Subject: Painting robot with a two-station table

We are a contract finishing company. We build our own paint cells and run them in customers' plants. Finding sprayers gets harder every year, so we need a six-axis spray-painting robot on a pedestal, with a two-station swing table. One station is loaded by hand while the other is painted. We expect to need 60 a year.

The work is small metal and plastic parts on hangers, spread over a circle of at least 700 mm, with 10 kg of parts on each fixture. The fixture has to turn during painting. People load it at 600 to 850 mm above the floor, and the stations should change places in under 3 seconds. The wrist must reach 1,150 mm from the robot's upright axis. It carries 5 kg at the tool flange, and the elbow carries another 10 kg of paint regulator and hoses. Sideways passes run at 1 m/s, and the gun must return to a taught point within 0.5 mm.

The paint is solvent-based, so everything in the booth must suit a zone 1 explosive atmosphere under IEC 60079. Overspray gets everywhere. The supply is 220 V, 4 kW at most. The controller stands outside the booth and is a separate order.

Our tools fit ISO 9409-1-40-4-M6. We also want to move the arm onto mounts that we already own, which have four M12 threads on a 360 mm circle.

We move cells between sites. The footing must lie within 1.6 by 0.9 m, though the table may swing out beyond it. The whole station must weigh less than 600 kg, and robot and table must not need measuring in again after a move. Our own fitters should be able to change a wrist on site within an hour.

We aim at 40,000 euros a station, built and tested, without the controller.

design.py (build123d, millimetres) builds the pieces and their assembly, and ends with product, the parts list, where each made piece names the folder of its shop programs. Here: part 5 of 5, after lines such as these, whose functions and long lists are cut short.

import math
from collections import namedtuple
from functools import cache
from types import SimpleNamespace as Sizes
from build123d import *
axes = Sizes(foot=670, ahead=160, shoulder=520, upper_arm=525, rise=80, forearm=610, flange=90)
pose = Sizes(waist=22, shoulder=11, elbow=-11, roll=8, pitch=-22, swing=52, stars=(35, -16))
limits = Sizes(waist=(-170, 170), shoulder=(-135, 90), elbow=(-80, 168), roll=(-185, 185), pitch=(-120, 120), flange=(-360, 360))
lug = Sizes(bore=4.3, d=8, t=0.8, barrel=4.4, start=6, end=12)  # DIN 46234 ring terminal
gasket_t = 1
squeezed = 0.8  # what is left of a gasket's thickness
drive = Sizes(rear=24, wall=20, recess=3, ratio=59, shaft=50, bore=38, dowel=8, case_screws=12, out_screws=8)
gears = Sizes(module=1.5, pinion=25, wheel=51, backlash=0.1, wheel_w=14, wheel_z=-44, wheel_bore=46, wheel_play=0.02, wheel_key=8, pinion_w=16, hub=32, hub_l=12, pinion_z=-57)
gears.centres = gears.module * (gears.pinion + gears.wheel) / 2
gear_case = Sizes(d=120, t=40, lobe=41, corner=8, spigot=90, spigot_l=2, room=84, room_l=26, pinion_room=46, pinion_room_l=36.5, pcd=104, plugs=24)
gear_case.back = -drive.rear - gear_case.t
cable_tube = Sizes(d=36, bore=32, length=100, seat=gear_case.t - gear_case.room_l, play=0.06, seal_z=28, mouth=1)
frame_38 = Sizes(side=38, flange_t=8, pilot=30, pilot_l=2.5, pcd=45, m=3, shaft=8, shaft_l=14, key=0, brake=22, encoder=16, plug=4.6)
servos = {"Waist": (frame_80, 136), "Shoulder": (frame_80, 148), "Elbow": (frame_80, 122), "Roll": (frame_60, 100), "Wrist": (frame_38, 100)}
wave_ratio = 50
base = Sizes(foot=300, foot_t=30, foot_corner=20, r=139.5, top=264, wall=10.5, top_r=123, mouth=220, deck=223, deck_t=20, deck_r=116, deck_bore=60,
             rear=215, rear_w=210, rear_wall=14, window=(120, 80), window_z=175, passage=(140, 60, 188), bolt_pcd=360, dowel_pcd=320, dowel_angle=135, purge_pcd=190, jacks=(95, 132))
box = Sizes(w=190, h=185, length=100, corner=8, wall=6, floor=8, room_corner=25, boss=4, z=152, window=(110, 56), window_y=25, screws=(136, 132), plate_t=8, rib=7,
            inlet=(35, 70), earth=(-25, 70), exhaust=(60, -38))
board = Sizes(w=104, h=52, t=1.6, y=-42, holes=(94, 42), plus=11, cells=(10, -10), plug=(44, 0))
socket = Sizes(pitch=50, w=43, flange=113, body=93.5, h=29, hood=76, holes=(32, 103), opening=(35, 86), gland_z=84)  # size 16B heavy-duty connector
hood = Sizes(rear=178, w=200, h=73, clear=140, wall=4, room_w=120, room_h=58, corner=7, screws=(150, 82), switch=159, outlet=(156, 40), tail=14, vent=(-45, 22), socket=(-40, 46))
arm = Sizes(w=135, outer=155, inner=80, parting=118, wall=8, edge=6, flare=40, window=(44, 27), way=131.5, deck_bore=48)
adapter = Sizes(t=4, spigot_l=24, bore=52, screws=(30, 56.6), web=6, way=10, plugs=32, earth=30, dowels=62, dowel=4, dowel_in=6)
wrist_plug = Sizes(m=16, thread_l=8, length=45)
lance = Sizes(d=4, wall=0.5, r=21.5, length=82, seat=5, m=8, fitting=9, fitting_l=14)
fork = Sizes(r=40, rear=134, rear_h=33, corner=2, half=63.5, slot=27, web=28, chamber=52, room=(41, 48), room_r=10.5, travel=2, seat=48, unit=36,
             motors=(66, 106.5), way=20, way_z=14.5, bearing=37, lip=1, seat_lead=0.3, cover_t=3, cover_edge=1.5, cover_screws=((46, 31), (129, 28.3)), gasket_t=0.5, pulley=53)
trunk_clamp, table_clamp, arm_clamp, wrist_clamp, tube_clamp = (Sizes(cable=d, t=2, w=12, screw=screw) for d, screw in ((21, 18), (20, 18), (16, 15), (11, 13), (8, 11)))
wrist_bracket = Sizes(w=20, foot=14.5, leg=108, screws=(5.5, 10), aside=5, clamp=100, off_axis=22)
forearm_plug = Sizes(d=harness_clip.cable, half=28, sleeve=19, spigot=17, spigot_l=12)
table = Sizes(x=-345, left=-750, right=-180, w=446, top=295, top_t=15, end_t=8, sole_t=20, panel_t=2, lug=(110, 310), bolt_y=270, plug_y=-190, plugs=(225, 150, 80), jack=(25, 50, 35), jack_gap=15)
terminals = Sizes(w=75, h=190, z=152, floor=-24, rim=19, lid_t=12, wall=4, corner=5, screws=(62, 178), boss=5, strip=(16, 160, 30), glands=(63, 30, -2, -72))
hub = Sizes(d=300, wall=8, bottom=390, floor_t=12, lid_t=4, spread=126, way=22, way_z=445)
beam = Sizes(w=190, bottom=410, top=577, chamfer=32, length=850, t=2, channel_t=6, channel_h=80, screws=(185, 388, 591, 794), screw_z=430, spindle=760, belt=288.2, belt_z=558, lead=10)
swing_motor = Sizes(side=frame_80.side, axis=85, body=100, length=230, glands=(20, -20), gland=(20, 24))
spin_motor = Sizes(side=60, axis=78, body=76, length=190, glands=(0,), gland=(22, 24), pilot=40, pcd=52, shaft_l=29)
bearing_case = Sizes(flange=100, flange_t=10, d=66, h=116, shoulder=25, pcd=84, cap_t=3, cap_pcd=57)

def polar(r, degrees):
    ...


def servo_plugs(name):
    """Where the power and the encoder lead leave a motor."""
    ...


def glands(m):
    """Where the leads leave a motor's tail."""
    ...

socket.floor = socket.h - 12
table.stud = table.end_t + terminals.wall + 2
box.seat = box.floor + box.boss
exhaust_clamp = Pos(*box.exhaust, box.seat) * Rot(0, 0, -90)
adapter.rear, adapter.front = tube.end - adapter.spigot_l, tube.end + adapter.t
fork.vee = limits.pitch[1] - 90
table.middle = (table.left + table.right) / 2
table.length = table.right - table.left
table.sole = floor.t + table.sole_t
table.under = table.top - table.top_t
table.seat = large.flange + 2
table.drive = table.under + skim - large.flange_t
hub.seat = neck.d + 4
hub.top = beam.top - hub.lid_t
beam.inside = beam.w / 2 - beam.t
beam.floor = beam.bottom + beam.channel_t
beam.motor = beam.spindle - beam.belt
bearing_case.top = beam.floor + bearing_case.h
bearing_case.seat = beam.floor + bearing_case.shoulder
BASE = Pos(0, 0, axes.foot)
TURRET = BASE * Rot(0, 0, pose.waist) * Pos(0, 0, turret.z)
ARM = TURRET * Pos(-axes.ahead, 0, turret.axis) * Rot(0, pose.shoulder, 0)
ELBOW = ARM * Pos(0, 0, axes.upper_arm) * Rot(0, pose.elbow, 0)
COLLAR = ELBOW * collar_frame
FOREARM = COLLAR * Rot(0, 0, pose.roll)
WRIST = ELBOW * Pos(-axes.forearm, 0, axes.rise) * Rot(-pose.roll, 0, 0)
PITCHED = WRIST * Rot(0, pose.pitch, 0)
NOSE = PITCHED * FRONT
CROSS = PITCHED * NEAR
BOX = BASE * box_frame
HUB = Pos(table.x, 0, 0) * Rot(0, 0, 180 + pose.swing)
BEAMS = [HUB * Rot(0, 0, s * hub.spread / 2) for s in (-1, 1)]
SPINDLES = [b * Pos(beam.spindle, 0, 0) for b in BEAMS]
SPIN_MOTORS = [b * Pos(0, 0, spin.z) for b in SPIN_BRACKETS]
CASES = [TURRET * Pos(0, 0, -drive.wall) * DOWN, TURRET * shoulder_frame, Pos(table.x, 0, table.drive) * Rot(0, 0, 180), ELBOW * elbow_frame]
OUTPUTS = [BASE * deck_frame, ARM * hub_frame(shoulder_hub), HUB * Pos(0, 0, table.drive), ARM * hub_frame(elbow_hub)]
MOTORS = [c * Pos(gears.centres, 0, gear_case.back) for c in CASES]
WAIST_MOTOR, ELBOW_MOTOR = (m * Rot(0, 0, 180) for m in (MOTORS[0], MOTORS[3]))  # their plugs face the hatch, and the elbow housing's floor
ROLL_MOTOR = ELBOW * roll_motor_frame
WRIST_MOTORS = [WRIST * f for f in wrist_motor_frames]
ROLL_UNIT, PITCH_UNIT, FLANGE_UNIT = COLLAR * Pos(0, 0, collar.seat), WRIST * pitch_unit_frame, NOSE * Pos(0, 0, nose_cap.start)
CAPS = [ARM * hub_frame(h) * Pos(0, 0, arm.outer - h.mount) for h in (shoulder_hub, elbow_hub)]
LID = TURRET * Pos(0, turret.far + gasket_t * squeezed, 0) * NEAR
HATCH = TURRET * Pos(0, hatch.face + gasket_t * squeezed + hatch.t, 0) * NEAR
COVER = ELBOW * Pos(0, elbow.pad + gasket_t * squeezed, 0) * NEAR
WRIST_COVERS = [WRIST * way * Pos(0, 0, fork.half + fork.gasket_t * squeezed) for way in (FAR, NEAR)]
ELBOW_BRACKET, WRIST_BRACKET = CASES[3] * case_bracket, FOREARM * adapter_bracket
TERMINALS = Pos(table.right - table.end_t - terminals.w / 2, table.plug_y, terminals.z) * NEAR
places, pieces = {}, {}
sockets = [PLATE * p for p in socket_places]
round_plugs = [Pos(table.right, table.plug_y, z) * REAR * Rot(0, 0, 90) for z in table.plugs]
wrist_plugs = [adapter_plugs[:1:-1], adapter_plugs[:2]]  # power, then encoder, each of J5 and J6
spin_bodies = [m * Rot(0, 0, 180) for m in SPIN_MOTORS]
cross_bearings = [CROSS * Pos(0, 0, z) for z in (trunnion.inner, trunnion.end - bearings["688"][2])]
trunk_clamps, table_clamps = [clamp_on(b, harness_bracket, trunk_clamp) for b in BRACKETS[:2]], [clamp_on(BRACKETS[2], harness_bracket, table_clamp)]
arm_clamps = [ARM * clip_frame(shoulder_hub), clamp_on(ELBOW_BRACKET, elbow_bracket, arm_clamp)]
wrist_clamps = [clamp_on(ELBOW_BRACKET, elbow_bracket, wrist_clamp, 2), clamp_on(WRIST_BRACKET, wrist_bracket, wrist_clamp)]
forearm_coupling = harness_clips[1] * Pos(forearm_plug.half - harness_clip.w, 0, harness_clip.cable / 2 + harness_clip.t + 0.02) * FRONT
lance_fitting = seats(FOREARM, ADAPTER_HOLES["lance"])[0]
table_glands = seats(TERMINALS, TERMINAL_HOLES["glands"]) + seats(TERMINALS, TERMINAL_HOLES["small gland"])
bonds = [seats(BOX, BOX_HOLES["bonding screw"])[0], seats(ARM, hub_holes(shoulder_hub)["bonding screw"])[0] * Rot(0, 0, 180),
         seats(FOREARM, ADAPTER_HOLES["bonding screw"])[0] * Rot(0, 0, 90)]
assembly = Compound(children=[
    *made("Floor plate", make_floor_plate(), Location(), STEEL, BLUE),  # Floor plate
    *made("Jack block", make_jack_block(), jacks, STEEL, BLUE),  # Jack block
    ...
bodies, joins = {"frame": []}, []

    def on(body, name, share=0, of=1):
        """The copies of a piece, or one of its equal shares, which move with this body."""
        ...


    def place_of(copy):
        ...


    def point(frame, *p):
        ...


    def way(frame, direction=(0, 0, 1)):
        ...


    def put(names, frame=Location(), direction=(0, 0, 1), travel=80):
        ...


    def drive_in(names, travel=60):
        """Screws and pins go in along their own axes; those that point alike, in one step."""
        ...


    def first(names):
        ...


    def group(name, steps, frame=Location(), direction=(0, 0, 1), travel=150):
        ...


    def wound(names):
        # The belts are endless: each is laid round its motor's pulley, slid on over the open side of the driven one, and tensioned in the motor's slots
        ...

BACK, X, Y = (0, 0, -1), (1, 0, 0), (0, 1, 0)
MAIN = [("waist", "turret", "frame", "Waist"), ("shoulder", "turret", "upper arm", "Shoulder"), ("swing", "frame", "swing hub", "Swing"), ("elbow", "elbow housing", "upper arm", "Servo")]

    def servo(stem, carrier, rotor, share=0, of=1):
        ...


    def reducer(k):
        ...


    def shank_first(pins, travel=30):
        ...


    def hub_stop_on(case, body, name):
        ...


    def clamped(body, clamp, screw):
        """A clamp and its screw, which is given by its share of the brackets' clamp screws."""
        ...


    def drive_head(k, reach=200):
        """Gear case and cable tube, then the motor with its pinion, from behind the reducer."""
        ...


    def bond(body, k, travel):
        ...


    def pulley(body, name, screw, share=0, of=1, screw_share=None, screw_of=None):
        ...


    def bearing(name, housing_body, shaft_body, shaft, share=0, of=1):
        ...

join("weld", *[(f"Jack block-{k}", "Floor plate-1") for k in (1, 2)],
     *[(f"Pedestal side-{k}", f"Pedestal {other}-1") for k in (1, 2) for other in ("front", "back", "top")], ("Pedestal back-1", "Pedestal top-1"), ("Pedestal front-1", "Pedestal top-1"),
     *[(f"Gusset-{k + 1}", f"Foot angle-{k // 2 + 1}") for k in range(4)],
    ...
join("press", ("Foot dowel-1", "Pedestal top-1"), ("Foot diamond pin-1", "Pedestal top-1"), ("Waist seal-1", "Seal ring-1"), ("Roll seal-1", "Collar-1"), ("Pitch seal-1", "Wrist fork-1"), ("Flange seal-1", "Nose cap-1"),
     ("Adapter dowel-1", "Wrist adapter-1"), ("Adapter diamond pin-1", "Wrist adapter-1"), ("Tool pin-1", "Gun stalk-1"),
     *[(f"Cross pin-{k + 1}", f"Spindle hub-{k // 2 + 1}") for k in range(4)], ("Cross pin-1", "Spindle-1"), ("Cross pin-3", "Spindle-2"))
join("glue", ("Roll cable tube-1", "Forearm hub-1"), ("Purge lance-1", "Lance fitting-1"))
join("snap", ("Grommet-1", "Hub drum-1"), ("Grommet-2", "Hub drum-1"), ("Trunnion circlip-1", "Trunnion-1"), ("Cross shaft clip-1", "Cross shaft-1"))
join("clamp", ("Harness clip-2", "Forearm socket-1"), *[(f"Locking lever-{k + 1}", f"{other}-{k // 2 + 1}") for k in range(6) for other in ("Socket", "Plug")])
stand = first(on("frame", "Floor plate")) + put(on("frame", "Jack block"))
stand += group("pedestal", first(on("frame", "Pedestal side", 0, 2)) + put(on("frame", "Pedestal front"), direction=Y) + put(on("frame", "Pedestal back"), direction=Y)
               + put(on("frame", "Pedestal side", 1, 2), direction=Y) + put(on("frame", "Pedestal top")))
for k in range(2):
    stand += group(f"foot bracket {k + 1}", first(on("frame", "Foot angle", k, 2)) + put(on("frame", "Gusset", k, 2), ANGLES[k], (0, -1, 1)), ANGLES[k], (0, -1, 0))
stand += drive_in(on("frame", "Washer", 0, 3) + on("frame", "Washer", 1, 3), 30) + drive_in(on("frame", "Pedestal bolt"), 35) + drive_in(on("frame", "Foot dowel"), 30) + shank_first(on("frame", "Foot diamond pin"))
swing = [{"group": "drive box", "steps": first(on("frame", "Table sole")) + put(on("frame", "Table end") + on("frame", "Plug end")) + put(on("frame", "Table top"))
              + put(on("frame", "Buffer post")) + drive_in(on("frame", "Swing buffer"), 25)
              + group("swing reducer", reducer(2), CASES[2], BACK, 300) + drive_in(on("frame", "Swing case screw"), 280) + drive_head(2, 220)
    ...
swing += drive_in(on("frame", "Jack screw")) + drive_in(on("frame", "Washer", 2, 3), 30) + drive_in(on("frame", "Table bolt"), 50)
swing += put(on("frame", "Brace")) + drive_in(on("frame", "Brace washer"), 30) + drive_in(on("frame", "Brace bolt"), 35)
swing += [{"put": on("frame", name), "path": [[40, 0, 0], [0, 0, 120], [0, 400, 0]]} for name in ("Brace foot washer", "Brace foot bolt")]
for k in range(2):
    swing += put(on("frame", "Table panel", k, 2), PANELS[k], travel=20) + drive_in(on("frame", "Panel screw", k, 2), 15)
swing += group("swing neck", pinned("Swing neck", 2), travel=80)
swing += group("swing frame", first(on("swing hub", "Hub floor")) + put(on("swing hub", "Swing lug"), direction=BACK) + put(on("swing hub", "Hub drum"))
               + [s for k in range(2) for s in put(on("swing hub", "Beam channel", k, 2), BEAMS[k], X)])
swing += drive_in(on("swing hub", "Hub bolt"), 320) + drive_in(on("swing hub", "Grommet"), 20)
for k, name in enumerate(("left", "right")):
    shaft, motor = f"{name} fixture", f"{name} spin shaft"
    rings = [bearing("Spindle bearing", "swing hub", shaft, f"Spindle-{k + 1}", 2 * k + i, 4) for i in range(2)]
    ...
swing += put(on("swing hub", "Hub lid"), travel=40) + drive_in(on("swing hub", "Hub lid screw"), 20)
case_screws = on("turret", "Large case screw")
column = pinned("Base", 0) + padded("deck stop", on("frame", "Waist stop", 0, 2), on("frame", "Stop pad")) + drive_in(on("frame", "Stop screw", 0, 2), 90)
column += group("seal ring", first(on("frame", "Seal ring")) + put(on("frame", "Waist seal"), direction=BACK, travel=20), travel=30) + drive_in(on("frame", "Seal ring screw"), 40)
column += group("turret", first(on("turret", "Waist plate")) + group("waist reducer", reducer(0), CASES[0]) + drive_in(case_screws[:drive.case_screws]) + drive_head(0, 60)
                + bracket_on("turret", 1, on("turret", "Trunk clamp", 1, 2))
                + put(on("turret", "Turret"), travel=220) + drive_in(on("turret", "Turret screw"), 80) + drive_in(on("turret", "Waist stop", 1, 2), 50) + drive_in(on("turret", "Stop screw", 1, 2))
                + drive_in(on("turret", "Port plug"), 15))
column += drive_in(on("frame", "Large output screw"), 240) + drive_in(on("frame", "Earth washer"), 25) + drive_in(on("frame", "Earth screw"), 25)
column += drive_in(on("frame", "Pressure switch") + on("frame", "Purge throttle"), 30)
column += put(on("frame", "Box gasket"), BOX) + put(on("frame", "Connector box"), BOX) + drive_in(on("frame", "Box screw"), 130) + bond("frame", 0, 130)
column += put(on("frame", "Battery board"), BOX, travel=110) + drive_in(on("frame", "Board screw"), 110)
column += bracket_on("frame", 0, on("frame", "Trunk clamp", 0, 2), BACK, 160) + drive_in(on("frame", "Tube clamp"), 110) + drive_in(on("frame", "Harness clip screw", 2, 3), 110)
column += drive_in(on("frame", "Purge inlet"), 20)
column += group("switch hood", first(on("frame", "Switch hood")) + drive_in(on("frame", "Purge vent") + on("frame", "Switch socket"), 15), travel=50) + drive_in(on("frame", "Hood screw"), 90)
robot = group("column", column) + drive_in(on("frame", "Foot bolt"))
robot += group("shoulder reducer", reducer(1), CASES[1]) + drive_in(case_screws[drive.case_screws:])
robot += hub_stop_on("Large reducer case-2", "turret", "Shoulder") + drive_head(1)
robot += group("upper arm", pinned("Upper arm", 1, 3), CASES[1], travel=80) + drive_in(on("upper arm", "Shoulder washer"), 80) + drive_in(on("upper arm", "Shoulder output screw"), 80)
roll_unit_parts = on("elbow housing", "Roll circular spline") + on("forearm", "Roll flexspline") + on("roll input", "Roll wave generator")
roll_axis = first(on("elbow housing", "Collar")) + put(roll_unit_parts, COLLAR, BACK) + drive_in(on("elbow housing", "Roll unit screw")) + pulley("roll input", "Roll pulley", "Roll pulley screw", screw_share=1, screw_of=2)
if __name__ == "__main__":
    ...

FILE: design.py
    # Seal and bearing go on the hub at the bench; a sleeve over its spigot then presses the seal into the collar.
    roll_axis += group("forearm hub", first(on("forearm", "Forearm hub")) + put(on("elbow housing", "Roll seal"), COLLAR, BACK, 45)
                       + put(bearing("Roll bearing", "elbow housing", "forearm", "Forearm hub-1"), COLLAR, BACK, 30), COLLAR, travel=50)
    roll_axis += drive_in(on("forearm", "Forearm hub screw"), 80) + put(on("forearm", "Roll cable tube"), COLLAR, travel=140)
    roll_axis += put(on("forearm", "Forearm tube"), COLLAR, travel=40) + drive_in(on("forearm", "Tube screw", 0, 2), 20)
    housing = first(on("elbow housing", "Elbow housing")) + group("roll axis", roll_axis, COLLAR, travel=60) + drive_in(on("elbow housing", "Collar screw"), 25)
    housing += group("elbow reducer", reducer(3), CASES[3]) + drive_in(on("elbow housing", "Small case screw"))
    housing += hub_stop_on("Small reducer case-1", "elbow housing", "Elbow") + drive_head(3, 130)
    housing += [{"group": "roll motor", "steps": first(on("elbow housing", "Roll bracket")) + put(servo("Roll", "elbow housing", "roll rotor"), ROLL_MOTOR, BACK, 40)
                 + drive_in(on("elbow housing", "Roll motor screw"), 110) + pulley("roll rotor", "Roll motor pulley", "Roll pulley screw", screw_of=2)},
                {"put": ["@roll motor"], "path": [[24 * v for v in way(ELBOW, X)], [100 * v for v in way(ELBOW, Y)]]}]
    housing += drive_in(on("elbow housing", "Roll bracket screw"), 30) + wound(on("elbow housing", "Roll belt"))
    robot += group("elbow", housing, CASES[3], BACK, 80) + drive_in(on("upper arm", "Elbow washer"), 80) + drive_in(on("upper arm", "Small output screw"), 80)
    # The harness is drawn in now, with all covers off; each clamp is opened to take its bundle, and is screwed tight again.
    robot += drive_in(on("upper arm", "Arm clamp", 0, 2) + on("upper arm", "Harness clip", 0, 2), 50)
    robot += drive_in(on("upper arm", "Harness clip screw", 0, 3) + on("upper arm", "Harness clip screw", 1, 3), 50) + bond("upper arm", 1, 50)
    # To change J4's belt, the forearm plug is pulled and its clamp opened; the belt then passes over the plug.
    carrier = first(on("elbow housing", "Elbow bracket")) + clamped("elbow housing", on("elbow housing", "Arm clamp", 1, 2), 3) + clamped("elbow housing", on("elbow housing", "Wrist clamp", 0, 2), 5)
    robot += [{"group": "elbow bracket", "steps": carrier}, {"put": ["@elbow bracket"], "path": [[20 * v for v in way(ELBOW, Y)], [8 * v for v in way(ELBOW, BACK)], [110 * v for v in way(ELBOW, Y)]]}]
    robot += drive_in(on("elbow housing", "Bracket screw", 3, 5), 130)
    robot += put(on("elbow housing", "Harness clip", 1, 2), ELBOW, Y, 40) + put(on("elbow housing", "Forearm socket") + on("elbow housing", "Forearm plug"), forearm_coupling)
    robot += drive_in(on("elbow housing", "Clamp screw", 4, len(places["Clamp screw"])), 60)

    # Each wrist motor's two flying leads are fed through the fork ahead of it, and end in the adapter's receptacles.
    wrist = first(on("forearm", "Wrist fork"))
    for k, name in enumerate(("pitch", "flange")):
        wrist += group(f"{name} motor", first(servo("Wrist", "forearm", f"{name} rotor", k, 2)) + pulley(f"{name} rotor", "Wrist pulley", "Wrist pulley screw", k, 2, k, 4), WRIST_MOTORS[k], BACK, 140)
    wrist += drive_in(on("forearm", "Wrist motor screw"), 30)
    wrist += group("adapter", first(on("forearm", "Wrist adapter")) + drive_in(on("forearm", "Adapter dowel"), 15) + shank_first(on("forearm", "Adapter diamond pin"), 15)
                   + drive_in(on("forearm", "Wrist motor plug") + on("forearm", "Wrist encoder plug"), 15)
                   + drive_in(on("forearm", "Lance fitting"), 15) + drive_in(on("forearm", "Purge lance"), 15), WRIST, X, 70)
    wrist += drive_in(on("forearm", "Adapter screw"), 80) + bond("forearm", 2, 60)
    wrist += group("wrist bracket", first(on("forearm", "Wrist bracket")) + clamped("forearm", on("forearm", "Wrist clamp", 1, 2), 6), WRIST_BRACKET, travel=60) + drive_in(on("forearm", "Bracket screw", 4, 5), 120)
    wrist += put(on("pitch body", "Pitch body"), PITCHED, (-1, 0, 0))
    wrist += group("pitch reducer", first(on("forearm", "Pitch circular spline") + on("pitch body", "Pitch flexspline") + on("pitch input", "Pitch wave generator"))
                   + pulley("pitch input", "Wrist input pulley", "Wrist pulley screw", 0, 2, 2, 4), PITCH_UNIT, BACK, 50)
    wrist += drive_in(on("forearm", "Pitch case screw"), 40) + drive_in(on("pitch body", "Pitch unit screw"), 100)
    wrist += group("flange reducer", first(on("pitch body", "Flange circular spline") + on("tool flange", "Flange flexspline") + on("flange input", "Flange wave generator"))
                   + put(on("flange input", "Mitre shim", 1, 2), NOSE, BACK, 20) + put(on("flange input", "Mitre gear", 1, 2), NOSE, BACK, 20) + drive_in(on("flange input", "Mitre screw", 1, 2), 15), NOSE, travel=60)
    wrist += put(on("pitch body", "Nose cap"), NOSE, travel=35) + drive_in(on("pitch body", "Nose screw"), 45) + put(on("pitch body", "Flange seal"), NOSE, travel=15)
    cross_rings = [bearing("Cross bearing", "pitch body", "cross shaft", "Cross shaft-1", k, 2) for k in range(2)]
    shaft_steps = (first(on("cross shaft", "Cross shaft")) + put(cross_rings[0], CROSS, travel=45) + put(on("cross shaft", "Mitre shim", 0, 2), CROSS, BACK, 20)
                   + put(on("cross shaft", "Mitre gear", 0, 2), CROSS, BACK, 20) + drive_in(on("cross shaft", "Mitre screw", 0, 2), 15))
    wrist += group("trunnion", first(on("pitch body", "Trunnion")) + group("cross shaft", shaft_steps, CROSS, BACK, 45) + put(cross_rings[1], CROSS, travel=25)
                   + put(on("cross shaft", "Cross shaft clip"), CROSS, (-1, 0, 0), 15) + pulley("cross shaft", "Wrist input pulley", "Wrist pulley screw", 1, 2, 3, 4), CROSS, travel=70)
    wrist += drive_in(on("pitch body", "Trunnion screw"), 50) + put(on("forearm", "Pitch seal"), CROSS, travel=45) + put(bearing("Pitch bearing", "forearm", "pitch body", "Trunnion-1"), CROSS, travel=40)
    wrist += put(on("pitch body", "Trunnion circlip"), CROSS, travel=30) + wound(on("forearm", "Pitch belt")) + wound(on("forearm", "Flange belt"))
    for k in range(2):
        wrist += put(on("forearm", "Wrist gasket", k, 2), WRIST_COVERS[k], travel=15) + put(on("forearm", "Wrist cover", k, 2), WRIST_COVERS[k], travel=15)
    wrist += drive_in(on("forearm", "Wrist cover screw"), 15) + put(on("tool flange", "Tool flange"), NOSE, travel=20) + drive_in(on("tool flange", "Flange screw"), 25)
    robot += group("wrist", wrist, FOREARM, travel=140) + drive_in(on("forearm", "Tube screw", 1, 2), 20)

    robot += put(on("elbow housing", "Elbow gasket"), COVER, BACK) + put(on("elbow housing", "Elbow cover"), COVER, BACK) + drive_in(on("elbow housing", "Cover screw"), 20)
    for k, name in enumerate(("Shoulder", "Elbow")):
        robot += group(f"{name.lower()} cap", first(on("upper arm", f"{name} cap")) + put(on("upper arm", f"{name} ring"), CAPS[k], BACK, 10), CAPS[k], travel=20)
    robot += drive_in(on("upper arm", "Cap screw"), 25)
    robot += put(on("turret", "Shoulder gasket"), LID, BACK, 20) + put(on("turret", "Shoulder lid"), LID, BACK, 20) + drive_in(on("turret", "Lid screw"), 30)
    robot += put(on("turret", "Hatch gasket"), HATCH, BACK, 40) + put(on("turret", "Waist hatch"), HATCH, BACK, 40) + drive_in(on("turret", "Hatch screw"), 40)
    robot += put(on("frame", "Plate gasket"), BOX) + put(on("frame", "Connector plate"), BOX) + drive_in(on("frame", "Plate screw"), 30)
    robot += put(on("frame", "Socket"), BOX, travel=30) + drive_in(on("frame", "Socket screw"), 45) + drive_in(on("frame", "Code pin", 0, 2), 25)
    robot += group("gun stalk", first(on("tool flange", "Gun stalk")) + shank_first(on("tool flange", "Tool pin"), 15), NOSE, travel=20)
    robot += drive_in(on("tool flange", "Stalk screw"), 25) + put(on("tool flange", "Spray gun"), NOSE, travel=30) + drive_in(on("tool flange", "Gun screw"), 15)
    for k in range(len(sockets)):
        robot += group(f"plug {k + 1}", first(on("frame", "Plug", k, 3)) + drive_in(on("frame", "Code pin", 3 + k, 6), 25), BOX, travel=30)
    robot += [step for name in on("frame", "Locking lever") for step in put([name], place_of(name), Y, 45)]

    # ------------------------------------------------------------ joints and drives
    def hinge(name, carrier, body, frame, direction=(0, 0, 1), at=(0, 0, 0), span=None):
        return {"name": name, "type": "hinge", "on": carrier, "moves": body, "at": point(frame, *at), "axis": way(frame, direction), **({"range": list(span)} if span else {})}

    def span(name):
        return [v - getattr(pose, name, 0) for v in getattr(limits, name)]

    joints = [
        hinge("waist", "frame", "turret", CASES[0], BACK, span=span("waist")),
        hinge("shoulder", "turret", "upper arm", CASES[1], BACK, span=span("shoulder")),
        hinge("elbow", "upper arm", "elbow housing", CASES[3], BACK, span=span("elbow")),
        hinge("roll", "elbow housing", "forearm", ROLL_UNIT, span=span("roll")),
        hinge("pitch", "forearm", "pitch body", WRIST, Y, span=span("pitch")),
        hinge("flange", "pitch body", "tool flange", FLANGE_UNIT, span=span("flange")),
        hinge("swing", "frame", "swing hub", CASES[2], span=[s * hub.spread / 2 - pose.swing for s in (-1, 1)]),
        hinge("roll input", "elbow housing", "roll input", ROLL_UNIT), hinge("roll rotor", "elbow housing", "roll rotor", ROLL_MOTOR),
        hinge("pitch input", "forearm", "pitch input", PITCH_UNIT, BACK), hinge("pitch rotor", "forearm", "pitch rotor", WRIST_MOTORS[0]),
        hinge("flange input", "pitch body", "flange input", FLANGE_UNIT), hinge("cross shaft", "pitch body", "cross shaft", cross_bearings[0]), hinge("flange rotor", "forearm", "flange rotor", WRIST_MOTORS[1]),
    ]
    couples = [
        {"follows": "roll input", "drive": "roll", "ratio": -wave_ratio, "between": ["Roll wave generator-1", "Roll flexspline-1"], "unit": True},
        {"follows": "roll rotor", "drive": "roll input", "between": ["Roll motor pulley-1", "Roll pulley-1"], "belt": "Roll belt-1"},
        {"follows": "pitch input", "drive": "pitch", "ratio": -wave_ratio, "between": ["Pitch wave generator-1", "Pitch flexspline-1"], "unit": True},
        {"follows": "pitch rotor", "drive": "pitch input", "between": ["Wrist pulley-1", "Wrist input pulley-1"], "belt": "Pitch belt-1"},
        {"follows": "flange input", "drive": "flange", "ratio": -wave_ratio, "between": ["Flange wave generator-1", "Flange flexspline-1"], "unit": True},
        {"follows": "cross shaft", "drive": "flange input", "ratio": -1, "between": ["Mitre gear-1", "Mitre gear-2"]},
        # The cross shaft turns with the pitch body too, so the controller adds J5's angle to this motor's
        {"follows": "flange rotor", "drive": "cross shaft", "between": ["Wrist pulley-2", "Wrist input pulley-2"], "belt": "Flange belt-1"},
    ]
    for k, (joint, carrier, *_) in enumerate(MAIN):
        size, number = ("Small", 1) if k == 3 else ("Large", k + 1)
        joints += [hinge(f"{joint} input", carrier, f"{joint} input", CASES[k]), hinge(f"{joint} rotor", carrier, f"{joint} rotor", MOTORS[k])]
        couples += [{"follows": f"{joint} input", "drive": joint, "ratio": drive.ratio * (1 if joint == "shoulder" else -1), "between": [f"{size} reducer input-{number}", f"{size} reducer output-{number}"], "unit": True},
                    {"follows": f"{joint} rotor", "drive": f"{joint} input", "ratio": -gears.wheel / gears.pinion, "between": [f"Pinion-{k + 1}", f"Centre gear-{k + 1}"]}]
    for k, name in enumerate(("left", "right")):
        joints += [hinge(f"{name} spindle", "swing hub", f"{name} fixture", SPINDLES[k], at=(0, 0, bearing_case.top)), hinge(f"{name} spin shaft", "swing hub", f"{name} spin shaft", SPIN_MOTORS[k])]
        couples += [{"follows": f"{name} spin shaft", "drive": f"{name} spindle", "between": [f"Spin motor pulley-{k + 1}", f"Spindle pulley-{k + 1}"], "belt": f"Spin belt-{k + 1}"}]

    # Main axes: 59 x 51 / 25 = 120.4 to 1 at 80%; 3,000 rpm gives 150 degrees a second. Where the reducer bears less than the motor gives, its rating stands.
    drives = [
        {"joint": "waist", "by": ["Waist stator-1", "Waist rotor-1"], "rated": 305, "peak": 910, "speed": 150, "brake": True},
        {"joint": "shoulder", "by": ["Shoulder stator-1", "Shoulder rotor-1"], "rated": 394, "peak": 1030, "speed": 150, "brake": True},
        {"joint": "elbow", "by": ["Servo stator-1", "Servo rotor-1"], "rated": 167, "peak": 412, "speed": 150, "brake": True},
        {"joint": "roll", "by": ["Roll stator-1", "Roll rotor-1"], "rated": 25, "peak": 56, "speed": 360, "brake": True},
        {"joint": "pitch", "by": ["Wrist stator-1", "Wrist rotor-1"], "rated": 11, "peak": 23, "speed": 410, "brake": True},
        {"joint": "flange", "by": ["Wrist stator-2", "Wrist rotor-2"], "rated": 3.5, "peak": 8.3, "speed": 500, "brake": True, "with": "pitch"},
        {"joint": "swing", "by": ["Swing motor-1", "Swing motor shaft-1"], "rated": 230, "peak": 690, "speed": 90, "brake": True},
        # The spindles' peak is what their belts bear, and the drive is limited to it.
        *[{"joint": f"{name} spindle", "by": [f"Spin motor-{k + 1}", f"Spin motor shaft-{k + 1}"], "rated": 16, "peak": 24, "speed": 600, "brake": True} for k, name in enumerate(("left", "right"))],
    ]

    # ------------------------------------------------------------ harness
    def via(body, frame, *stations):
        """Stations (x, y, z, dx, dy, dz) in a link's frame."""
        return [(body, Vector(point(frame, *s[:3])), Vector(way(frame, s[3:]))) for s in stations]

    def through(body, frame, clamp, sense=1):
        """Into a clamp and out of it."""
        return via(body, frame, *[(s * sense * clamp.w / 2, 0, clamp.cable / 2 + clamp.t, sense, 0, 0) for s in (-1, 1)])

    def cable(d, finish, start, legs=(), lanes=(), end=()):
        """A cable keeps its lane across the bundle from bend to bend, and takes another where the bundle gets thinner."""
        trunk, run = [(*station, lane) for leg, lane in zip(legs, lanes) for station in leg], []
        for (body, p, heading, lane), before in zip(trunk, [*trunk[:1], *trunk]):
            bend = before[2].cross(heading)
            if not run:
                across = Plane((0, 0, 0), z_dir=heading).x_dir
            elif bend.length > 1e-4:
                across = across.rotate(Axis((0, 0, 0), bend), before[2].get_angle(heading))
            run.append((body, p + across * lane[0] + heading.cross(across) * lane[1], heading))
        return {"d": d, "finish": finish, "through": [[body, [round(v, 2) for v in p], [round(v, 4) for v in heading]] for body, p, heading in [*start, *run, *end]]}

    contacts = base.rear + box.length + 2 * gasket_t * squeezed + box.plate_t - 14
    tube_out, tube_in, mouth = gear_case.back + cable_tube.length, gear_case.back, box.z + box.window_y

    def contact(k, row):
        return via("frame", BASE, (contacts, (k - 1) * socket.pitch, mouth - 20 + 6 * row, -1, 0, 0))

    def spiral(t):
        """The slack in the forearm, which takes up J4's twist and lets the wrist be drawn out as far as its clamp."""
        b, start = wrist_bracket, 46
        aside = Vector(wrist_clamp.screw - b.aside, wrist_clamp.cable / 2 + wrist_clamp.t - b.off_axis) * math.sin(math.pi * t / 2) ** 2
        return polar(27 * math.sin(math.pi * t) ** 2, 450 * t - 90) + aside + Vector(0, 0, start + (adapter.rear - b.clamp - wrist_clamp.w / 2 - start) * t)

    # The bundle is sleeved in braid, and is clamped on both sides of every joint. It lies in a loop in the base for J1, and in a loop in the elbow housing for J4.
    to_turret = (through("frame", trunk_clamps[0], trunk_clamp)
                 + via("frame", BASE, (100, -46, 140, -1, -0.25, -0.6), (5, -85, 80, -1, 0, -0.4), (-82, -10, 55, 0, 1, 0), (-25, 52, 70, 1, 0, 0.5), (10, 18, 125, 0, -0.6, 0.8), (0, 0, 190, 0, 0, 1))
                 + via("frame", OUTPUTS[0], (0, 0, tube_out + 4, 0, 0, -1)) + via("turret", CASES[0], (0, 0, tube_in + 12, 0, 0, -1)) + through("turret", trunk_clamps[1], trunk_clamp))
    to_drum = to_turret + via("turret", TURRET, (-45, 8, 162, -1, 0.35, 0.6), (-100, 27, 177, -1, 0.1, 0.05), (-140, 30, 178, -1, 0.2, 0), (-188, 70, 188, -0.5, 0.85, 0.2))
    to_arm = (via("turret", TURRET, (-204, 100, 218, 0, 0.25, 1), (-192, 94, 250, 0.65, -0.55, 0.5), (-168, 64, 249, 0.3, -0.9, -0.3)) + via("turret", CASES[1], (0, 0, tube_in - 20, 0, 0, 1), (0, 0, tube_in + 2, 0, 0, 1))
              + via("upper arm", OUTPUTS[1], (0, 0, tube_out + 4, 0, 0, 1)))
    to_elbow = (to_arm + via("upper arm", OUTPUTS[1], (0, 8, 59, 0, 1, 1), (0, 27, 67, 0, 1, 0)) + through("upper arm", arm_clamps[0], arm_clamp)
                + via("upper arm", ARM, (0, -arm.way, axes.upper_arm - 100, 0, 0, 1), (0, -arm.way, axes.upper_arm - 32, 0, 0, 1), (0, -100, axes.upper_arm, 0, 1, 0))
                + via("elbow housing", CASES[3], (0, 0, tube_in + 30, 0, 0, -1)) + through("elbow housing", arm_clamps[1], arm_clamp))
    to_socket = (via("elbow housing", ELBOW, (-7, 92, -4, 0, 1, 0), (-8, 106, 2, 0, 1, 1), (-9, 112, 16, -0.1, 0, 1), (-10, 106, 30.5, -0.1, -1, 1))
                 + via("elbow housing", forearm_coupling, (0, 0, forearm_plug.half, 0, 0, -1)))
    to_wrist = (via("elbow housing", forearm_coupling, (0, 0, -forearm_plug.half, 0, 0, -1)) + via("elbow housing", ELBOW, (-2, 14, 40, 0.55, -0.7, 0.5))
                + through("elbow housing", wrist_clamps[0], wrist_clamp, -1)
                + via("elbow housing", ELBOW, (28, 18, 92, 1, 0.5, 0), (66, 26, 94, 1, 0, 0), (92, 0, 96, 0, -1, 0), (66, -26, 96, -1, 0, 0), (-60, -6, 84, -1, 0.15, -0.1), (-135, 0, axes.rise, -1, 0, 0))
                + via("forearm", FOREARM, *[(*spiral(k / 10), *(spiral(k / 10 + 0.001) - spiral(k / 10 - 0.001))) for k in range(10)]) + through("forearm", wrist_clamps[1], wrist_clamp, -1))

    def plug_at(body, frame, name, lead_in, direction):
        """The last station of a motor's power (0) or encoder (1) lead, on the face of its plug."""
        f = servos[name][0]
        half = ((f.side / 8, f.plug / 2, 8), (f.side / 10, f.plug / 2, 6))[lead_in]
        return via(body, frame, (*(p - a * b for p, a, b in zip(servo_plugs(name)[lead_in], half, direction)), *direction))

    def beside_motors(k, y, end):
        """Along the gap between the wrist motors and their rooms, on the side where the leads of J5 (0) or J6 (1) leave."""
        z = (1 - 2 * k) * (frame_38.side + frame_38.plug) / 2
        return via("forearm", WRIST, (fork.motors[1] + fork.room[0] / 2, y, z, -1, 0, 0), (end, y, z, -1, 0, 0))

    def gland_at(body, frame, m, k=0):
        return via(body, frame * glands(m)[k], (0, 0, m.gland[1], 0, 0, -1))

    def table_lead(k):
        """From the terminals out through a gland."""
        return via("frame", table_glands[k], (0, 0, (terminals.strip[0] - terminals.w) / 2, 0, 0, 1), (0, 0, 28, 0, 0, 1))

    # Supply and signals come from the controller's cabinet, which holds the breaker, a fuse for each rail, the nine servo drives, the 24 V supply, the purge timer with its barrier, and the safety relay.
    #   Socket 1: 3 x 220 V from the drives of J1 to J3 (5.7, 7.5 and 4.1 A, three times that at peak) and 24 V, 0.5 A to each brake.
    #     Each phase takes two contacts, which together bear its peak.
    #   Socket 2: 5 V, 0.2 A and a data pair to each of the six encoders, in 4 mm leads of three pairs; both stay dead until the purge has ended.
    #     The third pair is the battery line: 3.3 V, 50 uA to the encoder's own back-up input, which is rated Ex ib. It is on no contact and meets the 5 V nowhere:
    #     behind the socket it leaves the lead for its own two pins of the battery board's plug. Two diodes a cell and a resistor make the board an Ex ib source of 3.9 V and 39 mA at most.
    #     Each motor's thermal protector is wired to its encoder, and is read over the data pair.
    #   Socket 3: 3 x 220 V from the drives of J4 to J6 (1.5, 1.1 and 1.1 A) and 24 V, 0.3 A to each brake.
    #   Code pins let each of the three plugs into its own socket only; the table's round plugs differ in key and poles.
    #   Switch socket: the pressure and flow switches, which alone work during the purge, each on an Ex ia circuit (8.2 V, 8 mA) from a two-channel isolating barrier in the cabinet.
    #     Their blue leads share no plug, cable or room with another circuit, and the barrier's contacts go to the purge timer.
    #   The arm's motor leads are thin-wall ETFE robot cable: 4 x 1.5 + 2 x 0.25 mm2 in 7 mm (J1 to J3), 4 x 0.5 + 2 x 0.14 in 5 mm (J4), 4 x 0.25 + 2 x 0.14 in 4 mm (J5, J6).
    #     All lines in the arm are rated for 360 degrees of twist a metre. Clamped with the axes at mid-range, they have 0.76 m for J1's 170 degrees each way, 0.62 m for J2's 113,
    #     0.59 m for J3's 124 and 0.63 m for J4's 185: 300 degrees a metre at most.
    #     The lines of J5 and J6, the wrist's earth and the purge tube go through the forearm plug, in the elbow housing.
    #   Every motor lead has an earth core, on its socket's earth contact; green leads bond the box, the upper arm and the wrist, and the cabinet's earth wire goes on the M8 screw in the foot.
    #   Round plugs, from the top: both spindle motors (220 V, 1.5 A; 24 V, 0.3 A to each brake; two-wire encoders); the swing motor (220 V, 5.7 A) and its brake; its encoder.
    #     These three encoders count their turns without a battery. Each receptacle's cores end in the terminal box, which every lead leaves by a gland of its own.
    #   The stop buttons on cabinet and pendant, the booth door and the purge timer open the relay, which cuts all drives and drops all nine brakes.
    #   Air at 1 bar drives 25 L/min through the 2.5 mm bore of the purge tube and the lance to the front wrist motor. It comes back through every joint, and the exhaust tube draws it
    #     from the bottom of the connector box. The timer closes after 15 minutes of over 15 L/min and 50 Pa, which is 5.6 changes of the 40 L inside, and opens when either fails.
    # The gun's paint and air hoses are the installer's, and hang outside the arm
    POWER, SIGNAL, EARTH, SHEATH, SAFE, AIR = "orange rubber", "grey rubber", "green rubber", "black rubber", "blue rubber", "blue plastic"
    gland, lug_mouth = -socket.body / 2 - 26, (0, -lug.end, lug.barrel / 2, 0, 1, 0)
    to_j3 = [to_drum, to_elbow]
    # For each line to the wrist: its size, where it starts, its lanes in the trunk, the arm and the forearm, and where it ends
    wrist_lines = [
        (4, POWER, contact(2, 2), [(0.8, 8.3), (1.8, 5.7), polar(3.5, 72)], via("forearm", wrist_plugs[0][0], (0, 0, wrist_plug.length, 0, 0, -1))),
        (4, SIGNAL, contact(1, 4), [(-3.2, 7.7), (-2.2, 5.5), polar(3.5, 144)], via("forearm", wrist_plugs[1][0], (0, 0, wrist_plug.length, 0, 0, -1))),
        (4, POWER, contact(2, 3), [(-7.3, -4), (-4.4, -4), polar(3.5, 288)], via("forearm", wrist_plugs[0][1], (0, 0, wrist_plug.length, 0, 0, -1))),
        (4, SIGNAL, contact(1, 5), [(1.8, 4.2), (5, 3.3), polar(3.5, 0)], via("forearm", wrist_plugs[1][1], (0, 0, wrist_plug.length, 0, 0, -1))),
        (4, AIR, via("frame", places["Purge inlet"][0], (0, 0, -box.wall, 0, 0, -1)), [(-8.4, -0.2), (-5.9, -0.3), polar(3.5, 216)],
         via("forearm", lance_fitting, (0, 0, wrist_plug.length, 0, 0, -1), (0, 0, lance.fitting_l, 0, 0, -1))),
        (3, EARTH, contact(2, 6), [(-8.2, 3.3), (-5.3, 3.3), Vector()], via("forearm", bonds[2], (16, -25, wrist_plug.length, 0, 0, -1), (11, -29, 14, -0.6, 0.1, -1), lug_mouth)),
    ]
    strip = terminals.strip[0] / 2
    cables = [
        cable(7, POWER, contact(0, 0), [to_turret], [(3.9, -5.6)], via("turret", TURRET, (-19, 4, 132, -0.3, 1, 0.5), (-12, 38, 134, 0.8, 1, -0.4), (18, 49, 116, 1, -0.1, -0.3)) + plug_at("turret", WAIST_MOTOR, "Waist", 0, (-1, 0, 0))),
        cable(4, SIGNAL, contact(1, 0), [to_turret], [(-0.8, -8.3)], via("turret", TURRET, (18, 37, 164, 1, 0.1, 0.4)) + plug_at("turret", WAIST_MOTOR, "Waist", 1, (-1, 0, 0))),
        cable(7, POWER, contact(0, 2), [to_drum], [(6.7, 1.6)], via("turret", TURRET, (-208, 88, 245, 0, 0, 1), (-165, 84, 286, 1, 0, 0)) + plug_at("turret", MOTORS[1], "Shoulder", 0, X)),
        cable(4, SIGNAL, contact(1, 1), [to_drum], [(4.9, 6.8)], via("turret", TURRET, (-205, 124, 245, 0, 0.2, 1), (-160, 140, 279, 1, 0, 0)) + plug_at("turret", MOTORS[1], "Shoulder", 1, X)),
        cable(7, POWER, contact(0, 4), to_j3, [(-3.3, 2.2), (-0.5, 0.3)], via("elbow housing", ELBOW, (-9, 52, 0, -0.3, 1, -1), (-6, 62, -28, 0.5, 0, -1), (20, 57, -45, 1, -0.2, -0.1)) + plug_at("elbow housing", ELBOW_MOTOR, "Elbow", 0, (-1, 0, 0))),
        cable(4, SIGNAL, contact(1, 2), to_j3, [(-4.6, -7), (-0.8, -5.9)], via("elbow housing", ELBOW, (4, 90, -22, 0.4, 0.7, -0.6)) + plug_at("elbow housing", ELBOW_MOTOR, "Elbow", 1, (-1, 0, 0))),
        cable(5, POWER, contact(2, 0), to_j3, [(-1.7, -3.5), (3.4, -4.3)], via("elbow housing", ELBOW, (-22, 70, 6, -0.6, 0.8, 0), (-66, 94, 20, -1, 0, 0.2)) + plug_at("elbow housing", ROLL_MOTOR, "Roll", 0, (0, -1, 0))),
        cable(4, SIGNAL, contact(1, 3), to_j3, [(1.5, -0.4), (5.9, -0.6)], via("elbow housing", ELBOW, (-17, 48, 14, -0.9, 1, 0.5)) + plug_at("elbow housing", ROLL_MOTOR, "Roll", 1, (0, 0, 1))),
        *[cable(d, finish, start, [*to_j3, to_socket], [*lanes[:2], tuple(lanes[2])]) for d, finish, start, lanes, _ in wrist_lines],
        *[cable(d, finish, [], [to_wrist], [tuple(lanes[2])], end) for d, finish, _, lanes, end in wrist_lines],
        *[cable(4, (POWER, SIGNAL)[i], via("forearm", wrist_plugs[i][k], (0, 0, -wrist_plug.thread_l, 0, 0, -1)), end=beside_motors(k, 4.1 * s, fork.motors[k] + frame_38.side / 8))
          for k in range(2) for i, s in enumerate((-1, 1))],
        cable(3, SAFE, via("frame", places["Switch socket"][0], (0, -1.5, -hood.wall, 0, 0, -1)), end=via("frame", BASE, (hood.switch, -11, base.top + 30, 0, 1, 0))),
        cable(3, SAFE, via("frame", places["Switch socket"][0], (0, 1.5, -hood.wall, 0, 0, -1)),
              end=via("frame", BASE, (hood.switch, -22, base.top + 48, -0.1, 1, 0), (hood.switch, 0, base.top + 46, 0, 1, -0.3), (hood.outlet[0], hood.outlet[1] - 11, base.top + 32, 0, 1, 0))),
        cable(8, AIR, via("frame", places["Purge throttle"][0], (0, 0, -10 - hood.tail, 0, 0, -1)), end=via("frame", BOX, (46, 28, -8, 0.1, -0.5, 0.85), (54, -6, 19, 0.2, -1, 0.1)) + through("frame", BOX * exhaust_clamp, tube_clamp)),
        cable(3, EARTH, contact(0, 6), end=via("frame", bonds[0], lug_mouth)),
        cable(3, EARTH, contact(0, 5), [to_drum + to_arm], [(8.3, -3.1)], via("upper arm", ARM, (0, -123, -24, 0, 0, -1)) + via("upper arm", bonds[1], lug_mouth)),
        cable(5, "red rubber", via("frame", BOX, (board.plug[0], board.y + board.plug[1], box.seat + board.t, 0, 0, 1)), end=via("frame", BASE, (contacts, 0, box.z - 25, 1, 0, 0))),
        *[cable(8, SHEATH, via("frame", plug, (0, 0, -table.stud, 0, 0, -1)), end=via("frame", TERMINALS, (strip, z - terminals.z, 0, -1, 0, 0))) for plug, z in zip(round_plugs, table.plugs)],
        *[cable(d, finish, table_lead(k + 2), end=via("frame", MOTORS[2], (270, 105, z - swing_motor.axis, 1, -0.2, 0), (333, 40, z - swing_motor.axis, 0, -1, 0)) + gland_at("frame", MOTORS[2], swing_motor, k))
          for k, (d, finish, z) in enumerate(zip((10, 7), (POWER, SIGNAL), swing_motor.glands))],
        *[cable(beam.lead, POWER, table_lead(k), [via("frame", Pos(table.x, 0, 0), (6, -130, 135, -0.1, 0.7, -0.7), (9, -55, 88, 0, 1, 0), (9, -21, 102, 0, 1, 1)) + through("frame", table_clamps[0], table_clamp, -1)], [(beam.lead / 2 * s, 0)],
                via("frame", HUB, (0, 5.5 * s, table.drive + tube_in + 20, 0, 0, 1)) + via("swing hub", HUB, (0, 5.5 * s, hub.bottom, 0, 0, 1))
                + via("swing hub", BEAMS[k], (60, 0, hub.way_z, 1, 0, 0), (hub.d / 2 + 10, 0, hub.way_z, 1, 0, 0)) + gland_at("swing hub", spin_bodies[k], spin_motor)) for k, s in enumerate((-1, 1))],
        *[cable(24, SHEATH, via("frame", sockets[k], (0, gland, socket.gland_z, 0, -1, 0)), end=via("frame", Location(), *stations)) for k, stations in enumerate((
            [(425, -90, 380, 0.07, -0.1, -1), (605, -170, 75, 0.85, -0.3, -0.45), (900, -330, 12, 1, -0.5, 0)],
            [(495, -10, 420, 0.38, 0, -1), (740, -80, 75, 0.8, -0.3, -0.55), (1020, -290, 12, 1, -0.7, 0)],
            [(520, 40, 430, 0.43, 0, -1), (790, -30, 75, 0.8, -0.3, -0.55), (1070, -250, 12, 1, -0.7, 0)]))],
        *[cable(13, SHEATH, via("frame", round_plugs[k], (0, 0, 56, 0, 0, 1)), end=via("frame", Location(), (-75, -235 - 10 * k, 165 - 65 * k, 0.1, -0.6, -1), (30, -345 - 15 * k, 24, 1, -0.2, 0), (330, -345 - 15 * k, 23, 1, 0.1, 0),
                                                                                      (500, -300 - 15 * k, 23, 1, 0.4, 0), (680, -255 - 15 * k, 7, 1, 0, 0), (880, -355 - 15 * k, 7, 1, -0.5, 0))) for k in range(2)],
        cable(6, SHEATH, via("frame", round_plugs[2], (0, -36, 40, 0, -1, 0)), end=via("frame", Location(), (-105, -200, 19, 1, -0.3, 0), (-55, -255, 22, 0.4, -1, 0), (30, -375, 19, 1, -0.1, 0),
                                                                                    (330, -373, 19, 1, 0.1, 0), (500, -328, 19, 1, 0.4, 0), (680, -283, 4, 1, 0, 0), (880, -383, 4, 1, -0.5, 0))),
    ]

    working = {"swing": hub.spread / 2 - pose.swing, "waist": -pose.waist, "shoulder": -45, "elbow": 12, "roll": -pose.roll, "pitch": -30}
    product = {
        "name": "Six-axis spray-painting robot with two-station swing table",
        "yearly": 60,
        "pieces": pieces,
        "bodies": bodies,
        "joins": joins,
        "joints": joints,
        "couples": couples,
        "drives": drives,
        "tools": [{"on": "Tool flange-1", "at": point(NOSE, 0, 0, axes.flange), "payload_kg": 5}],
        "cables": cables,
        "order": stand + swing + robot,
        "show": [
            {"move": working, "seconds": 1.2},
            {"move": {"waist": -pose.waist - 16, "roll": 25, "flange": 90, "left spindle": 90}, "seconds": 0.8},
            {"move": {"waist": -pose.waist + 16, "shoulder": -58, "elbow": 36, "roll": -40, "pitch": -45, "flange": -90, "left spindle": 270}, "seconds": 1.3},
            {"move": {"waist": -pose.waist, "shoulder": -15, "elbow": 5, "roll": -pose.roll, "pitch": 0, "flange": 0, "swing": -hub.spread / 2 - pose.swing}, "seconds": 1.6},
            {"move": {"shoulder": -45, "elbow": 12, "pitch": -35, "right spindle": 270}, "seconds": 1.3},
        ],
        "carries": [{"on": [f"Long cross bar-{k}"], "newtons": 100} for k in (1, 2)] + [{"on": ["Elbow housing-1"], "newtons": 100}],
        "spec": {"grams": 536000, "volts": 220, "watts": 4000, "mates": [["Tool flange-1", "PCD 40"], ["Base-1", "PCD 360"]],
                 "flows": [{"of": "air", "bar": 0.02, "in": point(places["Purge lance"][0], 0, 0, lance.length + 2), "out": point(places["Purge vent"][0], 0, 0, 13), "bore": 3}]},
    }
